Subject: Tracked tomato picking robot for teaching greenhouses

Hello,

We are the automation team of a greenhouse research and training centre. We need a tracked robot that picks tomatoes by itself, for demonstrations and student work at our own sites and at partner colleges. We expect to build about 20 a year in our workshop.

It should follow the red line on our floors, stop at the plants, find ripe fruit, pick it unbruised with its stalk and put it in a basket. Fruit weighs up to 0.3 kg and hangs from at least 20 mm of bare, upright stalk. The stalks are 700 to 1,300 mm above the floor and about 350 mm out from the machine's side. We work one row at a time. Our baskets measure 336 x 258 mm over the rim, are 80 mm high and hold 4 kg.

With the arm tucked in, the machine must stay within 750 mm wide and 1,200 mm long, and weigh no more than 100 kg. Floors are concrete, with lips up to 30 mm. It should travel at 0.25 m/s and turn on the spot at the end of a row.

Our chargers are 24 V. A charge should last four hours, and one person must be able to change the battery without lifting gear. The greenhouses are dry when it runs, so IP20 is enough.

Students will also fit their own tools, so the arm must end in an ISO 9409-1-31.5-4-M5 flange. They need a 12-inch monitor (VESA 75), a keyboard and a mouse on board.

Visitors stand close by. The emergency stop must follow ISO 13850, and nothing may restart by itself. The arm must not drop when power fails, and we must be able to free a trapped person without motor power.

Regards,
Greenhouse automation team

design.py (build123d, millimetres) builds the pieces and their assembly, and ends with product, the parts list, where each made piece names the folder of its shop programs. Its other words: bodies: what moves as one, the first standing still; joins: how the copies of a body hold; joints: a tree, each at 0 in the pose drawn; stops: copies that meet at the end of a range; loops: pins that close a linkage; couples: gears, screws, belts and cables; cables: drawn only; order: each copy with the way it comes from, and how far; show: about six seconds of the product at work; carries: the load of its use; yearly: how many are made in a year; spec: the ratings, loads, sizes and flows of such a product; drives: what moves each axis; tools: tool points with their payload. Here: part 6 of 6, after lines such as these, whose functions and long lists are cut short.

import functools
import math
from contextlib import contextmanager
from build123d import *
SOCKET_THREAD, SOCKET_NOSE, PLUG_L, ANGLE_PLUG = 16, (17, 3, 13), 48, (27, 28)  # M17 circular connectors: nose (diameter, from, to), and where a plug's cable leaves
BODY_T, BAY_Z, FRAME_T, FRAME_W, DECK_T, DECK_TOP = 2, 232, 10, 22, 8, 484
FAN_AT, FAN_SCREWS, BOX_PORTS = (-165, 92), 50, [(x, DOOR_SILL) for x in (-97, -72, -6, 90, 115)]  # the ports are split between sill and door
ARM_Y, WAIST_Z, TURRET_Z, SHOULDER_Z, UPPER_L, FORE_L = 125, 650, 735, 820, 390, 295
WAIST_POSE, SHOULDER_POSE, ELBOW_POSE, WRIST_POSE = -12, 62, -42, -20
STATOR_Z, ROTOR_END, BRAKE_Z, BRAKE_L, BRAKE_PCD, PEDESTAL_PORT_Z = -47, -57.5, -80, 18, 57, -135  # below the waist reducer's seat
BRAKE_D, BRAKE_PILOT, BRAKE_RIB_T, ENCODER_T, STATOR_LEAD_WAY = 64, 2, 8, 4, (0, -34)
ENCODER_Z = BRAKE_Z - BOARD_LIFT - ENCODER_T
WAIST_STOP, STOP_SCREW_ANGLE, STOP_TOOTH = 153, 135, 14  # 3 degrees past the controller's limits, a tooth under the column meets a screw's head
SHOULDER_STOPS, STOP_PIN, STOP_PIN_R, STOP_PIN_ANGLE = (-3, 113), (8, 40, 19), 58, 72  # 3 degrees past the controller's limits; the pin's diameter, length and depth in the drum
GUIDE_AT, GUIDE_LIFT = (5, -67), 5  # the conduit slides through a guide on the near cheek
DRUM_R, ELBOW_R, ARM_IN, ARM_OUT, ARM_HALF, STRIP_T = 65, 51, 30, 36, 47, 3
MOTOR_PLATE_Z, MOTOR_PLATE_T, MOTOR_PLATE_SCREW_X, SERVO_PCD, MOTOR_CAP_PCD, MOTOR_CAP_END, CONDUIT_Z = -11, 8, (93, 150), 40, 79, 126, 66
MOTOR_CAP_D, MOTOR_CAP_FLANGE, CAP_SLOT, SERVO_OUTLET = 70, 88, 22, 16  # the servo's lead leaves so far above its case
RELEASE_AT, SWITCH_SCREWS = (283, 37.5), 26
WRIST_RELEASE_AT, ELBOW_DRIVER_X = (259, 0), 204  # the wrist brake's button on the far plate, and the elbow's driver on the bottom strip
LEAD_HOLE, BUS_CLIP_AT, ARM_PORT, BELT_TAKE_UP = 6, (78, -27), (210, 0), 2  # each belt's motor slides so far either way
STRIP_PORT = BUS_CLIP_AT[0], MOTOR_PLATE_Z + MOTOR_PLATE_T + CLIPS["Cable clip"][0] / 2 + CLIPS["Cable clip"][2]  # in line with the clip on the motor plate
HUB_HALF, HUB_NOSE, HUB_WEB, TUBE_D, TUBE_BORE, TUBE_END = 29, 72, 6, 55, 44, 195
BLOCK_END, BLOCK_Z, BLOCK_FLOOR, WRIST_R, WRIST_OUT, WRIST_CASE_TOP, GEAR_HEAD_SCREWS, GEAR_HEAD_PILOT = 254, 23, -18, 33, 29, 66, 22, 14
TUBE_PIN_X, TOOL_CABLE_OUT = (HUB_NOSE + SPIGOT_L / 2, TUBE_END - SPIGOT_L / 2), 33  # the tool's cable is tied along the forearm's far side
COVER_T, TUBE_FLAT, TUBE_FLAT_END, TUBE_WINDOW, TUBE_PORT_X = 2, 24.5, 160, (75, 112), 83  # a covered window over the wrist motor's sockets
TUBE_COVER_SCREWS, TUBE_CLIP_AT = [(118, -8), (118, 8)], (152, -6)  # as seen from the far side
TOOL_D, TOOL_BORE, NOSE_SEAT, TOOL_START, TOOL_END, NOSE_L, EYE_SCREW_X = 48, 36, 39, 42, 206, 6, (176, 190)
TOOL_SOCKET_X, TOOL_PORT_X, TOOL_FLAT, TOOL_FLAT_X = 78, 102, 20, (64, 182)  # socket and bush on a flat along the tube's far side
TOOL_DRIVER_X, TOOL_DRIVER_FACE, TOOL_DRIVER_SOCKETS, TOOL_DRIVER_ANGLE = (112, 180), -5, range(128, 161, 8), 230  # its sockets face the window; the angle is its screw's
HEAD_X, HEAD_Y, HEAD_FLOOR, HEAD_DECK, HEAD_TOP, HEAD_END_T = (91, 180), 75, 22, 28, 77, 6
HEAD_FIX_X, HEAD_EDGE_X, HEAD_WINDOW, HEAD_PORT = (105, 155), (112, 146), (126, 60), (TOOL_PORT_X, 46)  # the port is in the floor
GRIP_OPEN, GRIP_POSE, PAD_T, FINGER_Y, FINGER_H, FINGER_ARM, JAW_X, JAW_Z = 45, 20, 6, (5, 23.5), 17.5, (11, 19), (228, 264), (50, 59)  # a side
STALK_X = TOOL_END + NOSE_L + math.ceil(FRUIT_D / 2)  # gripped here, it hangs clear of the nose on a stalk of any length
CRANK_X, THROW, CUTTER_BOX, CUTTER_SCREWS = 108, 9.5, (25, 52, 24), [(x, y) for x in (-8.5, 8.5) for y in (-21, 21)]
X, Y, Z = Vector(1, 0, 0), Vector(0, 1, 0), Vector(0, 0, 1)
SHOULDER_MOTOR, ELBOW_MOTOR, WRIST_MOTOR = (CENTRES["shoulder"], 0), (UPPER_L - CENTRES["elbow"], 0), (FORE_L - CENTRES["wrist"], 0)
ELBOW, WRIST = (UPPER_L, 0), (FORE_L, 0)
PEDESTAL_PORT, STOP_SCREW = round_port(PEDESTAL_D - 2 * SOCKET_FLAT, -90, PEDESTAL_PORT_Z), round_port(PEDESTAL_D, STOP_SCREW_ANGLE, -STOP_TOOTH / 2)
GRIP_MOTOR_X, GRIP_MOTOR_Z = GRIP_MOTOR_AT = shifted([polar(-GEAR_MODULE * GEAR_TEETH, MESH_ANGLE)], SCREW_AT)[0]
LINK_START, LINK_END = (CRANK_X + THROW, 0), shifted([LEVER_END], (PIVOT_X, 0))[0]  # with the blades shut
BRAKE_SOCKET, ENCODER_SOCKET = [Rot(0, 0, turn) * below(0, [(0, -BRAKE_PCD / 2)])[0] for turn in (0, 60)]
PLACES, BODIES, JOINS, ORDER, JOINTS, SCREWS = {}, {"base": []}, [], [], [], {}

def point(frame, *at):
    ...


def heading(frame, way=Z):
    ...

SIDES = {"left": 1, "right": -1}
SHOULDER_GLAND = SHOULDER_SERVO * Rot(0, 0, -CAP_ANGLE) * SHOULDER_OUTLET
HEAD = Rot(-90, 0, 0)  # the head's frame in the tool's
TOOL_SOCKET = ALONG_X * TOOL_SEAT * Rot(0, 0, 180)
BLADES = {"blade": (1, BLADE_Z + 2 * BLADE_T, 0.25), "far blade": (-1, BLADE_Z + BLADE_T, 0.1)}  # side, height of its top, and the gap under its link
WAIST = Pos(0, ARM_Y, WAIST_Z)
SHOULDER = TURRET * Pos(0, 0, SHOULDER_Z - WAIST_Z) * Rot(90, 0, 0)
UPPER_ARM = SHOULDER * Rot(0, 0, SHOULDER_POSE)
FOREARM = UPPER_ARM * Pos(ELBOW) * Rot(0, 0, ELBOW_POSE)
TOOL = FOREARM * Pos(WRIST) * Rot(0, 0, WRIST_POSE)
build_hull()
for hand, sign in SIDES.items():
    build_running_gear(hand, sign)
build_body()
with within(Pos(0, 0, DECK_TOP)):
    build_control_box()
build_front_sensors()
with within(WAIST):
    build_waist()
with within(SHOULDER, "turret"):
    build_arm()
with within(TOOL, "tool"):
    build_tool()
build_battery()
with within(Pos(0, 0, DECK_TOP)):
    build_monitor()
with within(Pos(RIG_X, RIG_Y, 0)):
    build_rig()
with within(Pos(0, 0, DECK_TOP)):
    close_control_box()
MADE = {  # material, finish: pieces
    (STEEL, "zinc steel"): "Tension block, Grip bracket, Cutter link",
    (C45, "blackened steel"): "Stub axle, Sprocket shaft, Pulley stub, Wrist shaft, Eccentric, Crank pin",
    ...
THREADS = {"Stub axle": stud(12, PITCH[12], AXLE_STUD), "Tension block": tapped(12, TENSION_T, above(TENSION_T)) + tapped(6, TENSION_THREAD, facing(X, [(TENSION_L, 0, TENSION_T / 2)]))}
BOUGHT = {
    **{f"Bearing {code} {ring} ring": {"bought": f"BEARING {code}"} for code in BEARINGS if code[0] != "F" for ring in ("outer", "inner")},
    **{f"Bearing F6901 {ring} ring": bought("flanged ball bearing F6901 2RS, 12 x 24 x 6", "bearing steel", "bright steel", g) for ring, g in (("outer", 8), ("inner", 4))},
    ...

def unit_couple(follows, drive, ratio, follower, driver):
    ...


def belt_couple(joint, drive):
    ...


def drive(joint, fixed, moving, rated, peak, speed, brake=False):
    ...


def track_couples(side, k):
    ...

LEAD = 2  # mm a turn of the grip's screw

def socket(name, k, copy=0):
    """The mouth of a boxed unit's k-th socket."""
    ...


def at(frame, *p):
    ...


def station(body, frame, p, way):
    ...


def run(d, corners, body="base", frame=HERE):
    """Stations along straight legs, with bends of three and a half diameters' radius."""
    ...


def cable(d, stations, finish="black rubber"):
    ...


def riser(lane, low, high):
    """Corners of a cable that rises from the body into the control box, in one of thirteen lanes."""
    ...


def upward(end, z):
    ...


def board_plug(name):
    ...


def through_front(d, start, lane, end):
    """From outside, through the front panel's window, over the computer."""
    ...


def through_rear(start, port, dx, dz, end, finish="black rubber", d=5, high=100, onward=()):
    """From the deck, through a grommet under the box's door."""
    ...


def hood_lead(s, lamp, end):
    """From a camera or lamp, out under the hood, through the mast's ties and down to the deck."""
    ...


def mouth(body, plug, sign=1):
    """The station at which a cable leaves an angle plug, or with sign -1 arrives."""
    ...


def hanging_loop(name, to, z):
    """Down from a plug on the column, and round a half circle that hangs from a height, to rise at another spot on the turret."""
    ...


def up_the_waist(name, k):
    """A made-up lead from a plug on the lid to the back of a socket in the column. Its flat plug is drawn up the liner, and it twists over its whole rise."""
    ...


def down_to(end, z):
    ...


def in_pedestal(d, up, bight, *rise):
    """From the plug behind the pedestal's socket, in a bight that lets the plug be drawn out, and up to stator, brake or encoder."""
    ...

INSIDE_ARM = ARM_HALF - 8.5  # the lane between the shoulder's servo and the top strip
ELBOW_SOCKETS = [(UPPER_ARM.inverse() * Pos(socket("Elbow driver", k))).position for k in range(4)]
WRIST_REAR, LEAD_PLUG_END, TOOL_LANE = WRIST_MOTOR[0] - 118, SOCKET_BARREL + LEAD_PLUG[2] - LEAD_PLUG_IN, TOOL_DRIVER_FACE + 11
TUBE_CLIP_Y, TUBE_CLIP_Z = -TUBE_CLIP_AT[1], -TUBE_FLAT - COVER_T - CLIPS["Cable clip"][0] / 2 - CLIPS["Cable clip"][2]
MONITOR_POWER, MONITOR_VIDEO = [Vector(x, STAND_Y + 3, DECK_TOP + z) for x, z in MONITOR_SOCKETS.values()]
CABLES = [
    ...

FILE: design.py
    through_front(4, [at(PLACES["Spot lamp"][0], 19, 0, 5), at(PLACES["Spot lamp"][0], 45, 0, 5), (0, -378, 505), (80, -370, 505)], 0, board_plug("spot lamp")),
    through_front(4, [at(PLACES["Sonar"][3], 0, 0, -20), at(PLACES["Sonar"][3], 0, 0, -40), (20, -335, 451), (95, -388, 460), (100, -388, 520)], 1, board_plug("front sonar")),
    through_front(4, [at(PLACES["Line camera"][0], 0, 15, 14), at(PLACES["Line camera"][0], 0, 45, 14)], 2, socket("Computer", 10)),
    *[hood_lead(s, lamp, board_plug(f"{name} lamp") if lamp else socket("Computer", 5 + (s > 0))) for name, s in (("rear", 1), ("front", -1)) for lamp in (False, True)],
    through_rear([socket("Monitor supply", 0), socket("Monitor supply", 0) - Y * 22, (-125, 180, 660), (-150, 60, 620), (-150, -20, 515)], 0, 0, 3.5, riser(0, 420, 0)[0], "white rubber",
                 onward=down_to(socket("Fuse block", 8), 420)),
    through_rear([MONITOR_VIDEO, *upward(MONITOR_VIDEO - Y * 45, DECK_TOP + 3), (-100, 10, DECK_TOP + 3), (BOX_PORTS[4][0], -20, DECK_TOP + 3)], 4, 0, 0, socket("Computer", 4), high=110),
    cable(4, run(4, [socket("Monitor supply", 1), *upward(socket("Monitor supply", 1) - Y * 16, MONITOR_POWER.Z), MONITOR_POWER])),
    through_rear([at(WAIST * PEDESTAL_PORT, 0, 0, z) for z in (PLUG_L, PLUG_L + 20)], 3, 0, 0, socket("Axis driver", 4), d=7, high=126),
    in_pedestal(4, 0, [((-14, -10, 6), (-2, 0, 1)), ((-24, -20, 18), (0, -2, 1))], *[(0, STATOR_LEAD_WAY[1] - 0.5, z) for z in (BRAKE_Z, STATOR_Z - 3.5)]),
    in_pedestal(2, 4, [((-14, -12, 14), (-1, -1, 2))], *[at(Pos(0, 0, z) * BRAKE_SOCKET, 0, 0, 0) for z in (ENCODER_Z, BRAKE_Z)]),
    in_pedestal(2, -4, [((12, -10, 3), (1, 1, 0)), ((24, 0, 20), Z)], at(Pos(0, 0, ENCODER_Z) * ENCODER_SOCKET, 0, 0, 0)),
    up_the_waist("shoulder", 0), up_the_waist("bus", 1),
    # the conduit slides in its guide; both loops hang lowest with the arm level, and still have length to give at the upper stop
    cable(14, [*hanging_loop("shoulder", (GUIDE_AT[0], -CONDUIT_Z), -10), station("turret", SHOULDER, (*GUIDE_AT, CONDUIT_Z), Y),
               station("upper arm", UPPER_ARM * SHOULDER_GLAND, (0, 0, SERVO_OUTLET), -Z)], "grey plastic"),
    cable(7, [*hanging_loop("bus", (88, 8), -36), station("turret", SHOULDER, (88, -105, -8), Y),
              *run(7, [(STRIP_PORT[0], -54, STRIP_PORT[1]), (STRIP_PORT[0], INSIDE_ARM, STRIP_PORT[1]), (ELBOW_SOCKETS[0].X, INSIDE_ARM, STRIP_PORT[1]), ELBOW_SOCKETS[0]], "upper arm", UPPER_ARM)]),
    cable(3, run(3, [(*RELEASE_AT, ARM_IN - 1), (*RELEASE_AT, 16), (ELBOW_SOCKETS[1].X, RELEASE_AT[1], 16), ELBOW_SOCKETS[1] + Y * 20, ELBOW_SOCKETS[1]], "upper arm", UPPER_ARM)),
    cable(5, run(5, [ELBOW_SOCKETS[3], (ELBOW_SOCKETS[3].X, 0, -10), (ELBOW_MOTOR[0] - 30, 0, -10)], "upper arm", UPPER_ARM)),
    cable(7, run(7, [ELBOW_SOCKETS[2], (*ARM_PORT, 0), (*ARM_PORT, -62), (*ELBOW, -62), (*ELBOW, -37.5)], "upper arm", UPPER_ARM)
          + run(7, [(22, -1, -15.5), (52, -4.5, -14), (80, -6, 0), (WRIST_REAR, -6, 0)], "forearm", FOREARM)),
    cable(2, run(2, [(*WRIST_RELEASE_AT, 1 - BLOCK_Z), (*WRIST_RELEASE_AT, -8), (WRIST_MOTOR[0] + 16, 0, -8)], "forearm", FOREARM)),
    cable(7, [station("forearm", FOREARM, p, way) for p, way in (((WRIST_REAR, 6, 0), -X), ((TUBE_PORT_X - 2, 1, -22), (0, -0.15, -1)), ((TUBE_PORT_X + 23, 2, -46), X))]
          + run(7, [(TUBE_CLIP_AT[0] - 5, TUBE_CLIP_Y, TUBE_CLIP_Z), (TUBE_FLAT_END + 2, TUBE_CLIP_Y, TUBE_CLIP_Z), (TUBE_END - 9, 0, -TOOL_CABLE_OUT), (TUBE_END + 15, 0, -TOOL_CABLE_OUT),
                    (238, 0, -50)], "forearm", FOREARM)
          + [station("forearm", FOREARM, (FORE_L - 18, 0, -74), X), mouth("tool", TOOL * TOOL_SOCKET, -1)]),
    cable(4, run(4, [(TOOL_SOCKET_X, TOOL_FLAT - LEAD_PLUG_END), (TOOL_SOCKET_X, -15.5), (102, -15.5), (112, 9.5), (TOOL_DRIVER_SOCKETS[1], 9.5), (TOOL_DRIVER_SOCKETS[1], TOOL_DRIVER_FACE)],
                 "tool", TOOL * HEAD)),
    cable(2.5, run(2.5, [(TOOL_END + NOSE_L - 30, 0), (179.5, 0), (171.5, 4), (TOOL_DRIVER_SOCKETS[4], 4), (TOOL_DRIVER_SOCKETS[4], TOOL_DRIVER_FACE)], "tool", TOOL * HEAD)),
    *[cable(3, run(3, [(TOOL_DRIVER_SOCKETS[k], TOOL_DRIVER_FACE), (TOOL_DRIVER_SOCKETS[k], TOOL_LANE, w), (TOOL_PORT_X + dx, TOOL_LANE - 2, dz), *onward], "tool", TOOL * HEAD))
      for k, w, dx, dz, onward in (
        (0, 4, 2, 2, [(TOOL_PORT_X + 2, HEAD_PORT[1], 2), (TOOL_PORT_X + 2, HEAD_PORT[1], GRIP_MOTOR_Z), (GRIP_MOTOR_X - 10.5, HEAD_PORT[1], GRIP_MOTOR_Z)]),
        (2, 6, -2, 2, [(TOOL_PORT_X - 2, HEAD_PORT[1], 2), (TOOL_PORT_X - 2, HEAD_PORT[1], HEAD_DECK + 15), (TOOL_PORT_X + 3, CUTTER_BOX[1] / 2, HEAD_DECK + 15)]),
        (3, -4, 0, -2, [(TOOL_PORT_X, 42, -2), (124, 42, -2), (140, 24, -22), (158, 0, -29), (EYE_SCREW_X[0] - 5, 0, -29)]))],
    through_rear([at(PLACES["Keyboard"][0], -60, 62.5, 5), at(PLACES["Keyboard"][0], -60, 105, 5), (-62, -60, 620)], 1, 0, 3.5, socket("Computer", 7)),
    cable(3, run(3, [at(PLACES["Mouse"][0], -55, 0, 6), at(PLACES["Mouse"][0], -70, 0, 6), (-100, -352, 600), (140, -352, 590), (176, -352, 565), (176, -300, 565), *upward(socket("Computer", 9), 575)[::-1]]))]

product = {
    "name": "Tracked tomato picking robot",
    "yearly": 20,
    "pieces": {name: {"folder": name.lower().replace(" ", "_"), "material": material, "finish": finish} | ({"threads": THREADS[name]} if name in THREADS else {})
               for (material, finish), names in MADE.items() for name in names.split(", ")} | BOUGHT | SCREWS,
    "bodies": BODIES,
    "joins": JOINS,  # screws and axles without a lock nut also get medium thread lock
    "joints": JOINTS,
    "stops": [{"joint": "waist", "at": s * WAIST_STOP - WAIST_POSE, "between": ["Column-1", "Cap screw M8x10-1"]} for s in (-1, 1)]
    + [{"joint": "shoulder", "at": stop - SHOULDER_POSE, "between": ["Stop pin-1", "Far cheek-1"]} for stop in SHOULDER_STOPS],
    "loops": [{"between": [f"{name} link", name], "at": point(TOOL * HEAD, LINK_END[0], s * LINK_END[1], top), "axis": heading(TOOL * HEAD)} for name, (s, top, _) in BLADES.items()],
    "couples": [
        *track_couples("left", 1), *track_couples("right", 2),
        unit_couple("waist rotor", "waist", -100, "Reducer 20 input-1", "Reducer 20 output-1"),
        unit_couple("shoulder input", "shoulder", 100, "Reducer 25 input-1", "Reducer 25 output-1"),
        unit_couple("elbow input", "elbow", -100, "Reducer 20 input-2", "Reducer 20 output-2"),
        belt_couple("shoulder", "shoulder input"), belt_couple("elbow", "elbow input"), belt_couple("wrist", "wrist"),
        unit_couple("grip screw", "near finger", 360 / LEAD, "Lead screw-1", "Lead nut-1"),
        unit_couple("far finger", "grip screw", LEAD / 360, "Lead nut-2", "Lead screw-1"),
        {"follows": "grip rotor", "drive": "grip screw", "ratio": -1, "between": ["Motor gear-1", "Screw gear-1"]}],
    "drives": [
        *[drive(f"{side} track", f"Track gearmotor-{k}", f"Track gearmotor output-{k}", 20, 50, 300, True) for k, side in enumerate(SIDES, 1)],
        drive("waist", "Waist stator-1", "Waist rotor-1", 40, 82, 60, True),
        drive("shoulder", "Shoulder servo-1", "Shoulder servo shaft-1", 60, 150, 45, True),
        drive("elbow", "Elbow servo-1", "Elbow servo shaft-1", 28, 70, 60, True),
        drive("wrist", "Wrist gearmotor-1", "Wrist gearmotor shaft-1", 8, 12, 90, True),
        drive("near finger", "Grip gearmotor-1", "Grip gearmotor shaft-1", 20, 35, 13),  # the driver's current limit sets the peak: 3.3 N m on a carriage that bears 7.4
        drive("cutter", "Cutter gearmotor-1", "Cutter gearmotor shaft-1", 2, 3, 180)],
    "tools": [{"on": "Blade post-1", "at": point(TOOL, STALK_X, sum(JAW_Z) / 2, 0), "payload_kg": 0.3}],
    "carries": [{"on": ["Tray front rail-1", "Tray cross rail-1"], "newtons": 40}],
    "cables": CABLES,
    "order": ORDER,
    "show": [
        {"move": {"left track": -360, "right track": 360, "shoulder": 20, "elbow": -25, "wrist": 5, "near finger": 25, "cutter": 180}, "seconds": 1.5},
        {"move": {"shoulder": -6, "elbow": 6, "wrist": 0}, "seconds": 1},
        {"move": {"near finger": -18}, "seconds": 0.6},
        {"move": {"cutter": 360}, "seconds": 1},
        {"move": {"waist": -78, "shoulder": -14, "elbow": -16, "wrist": -42}, "seconds": 2},
        {"move": {"near finger": 25}, "seconds": 0.5},
        {"move": {"waist": 0, "shoulder": 0, "elbow": 0, "wrist": 0, "near finger": 0}, "seconds": 1.5}],
    "spec": {"grams": 80000,
             "volts": 24, "ip": 20, "run_hours": 4},
}
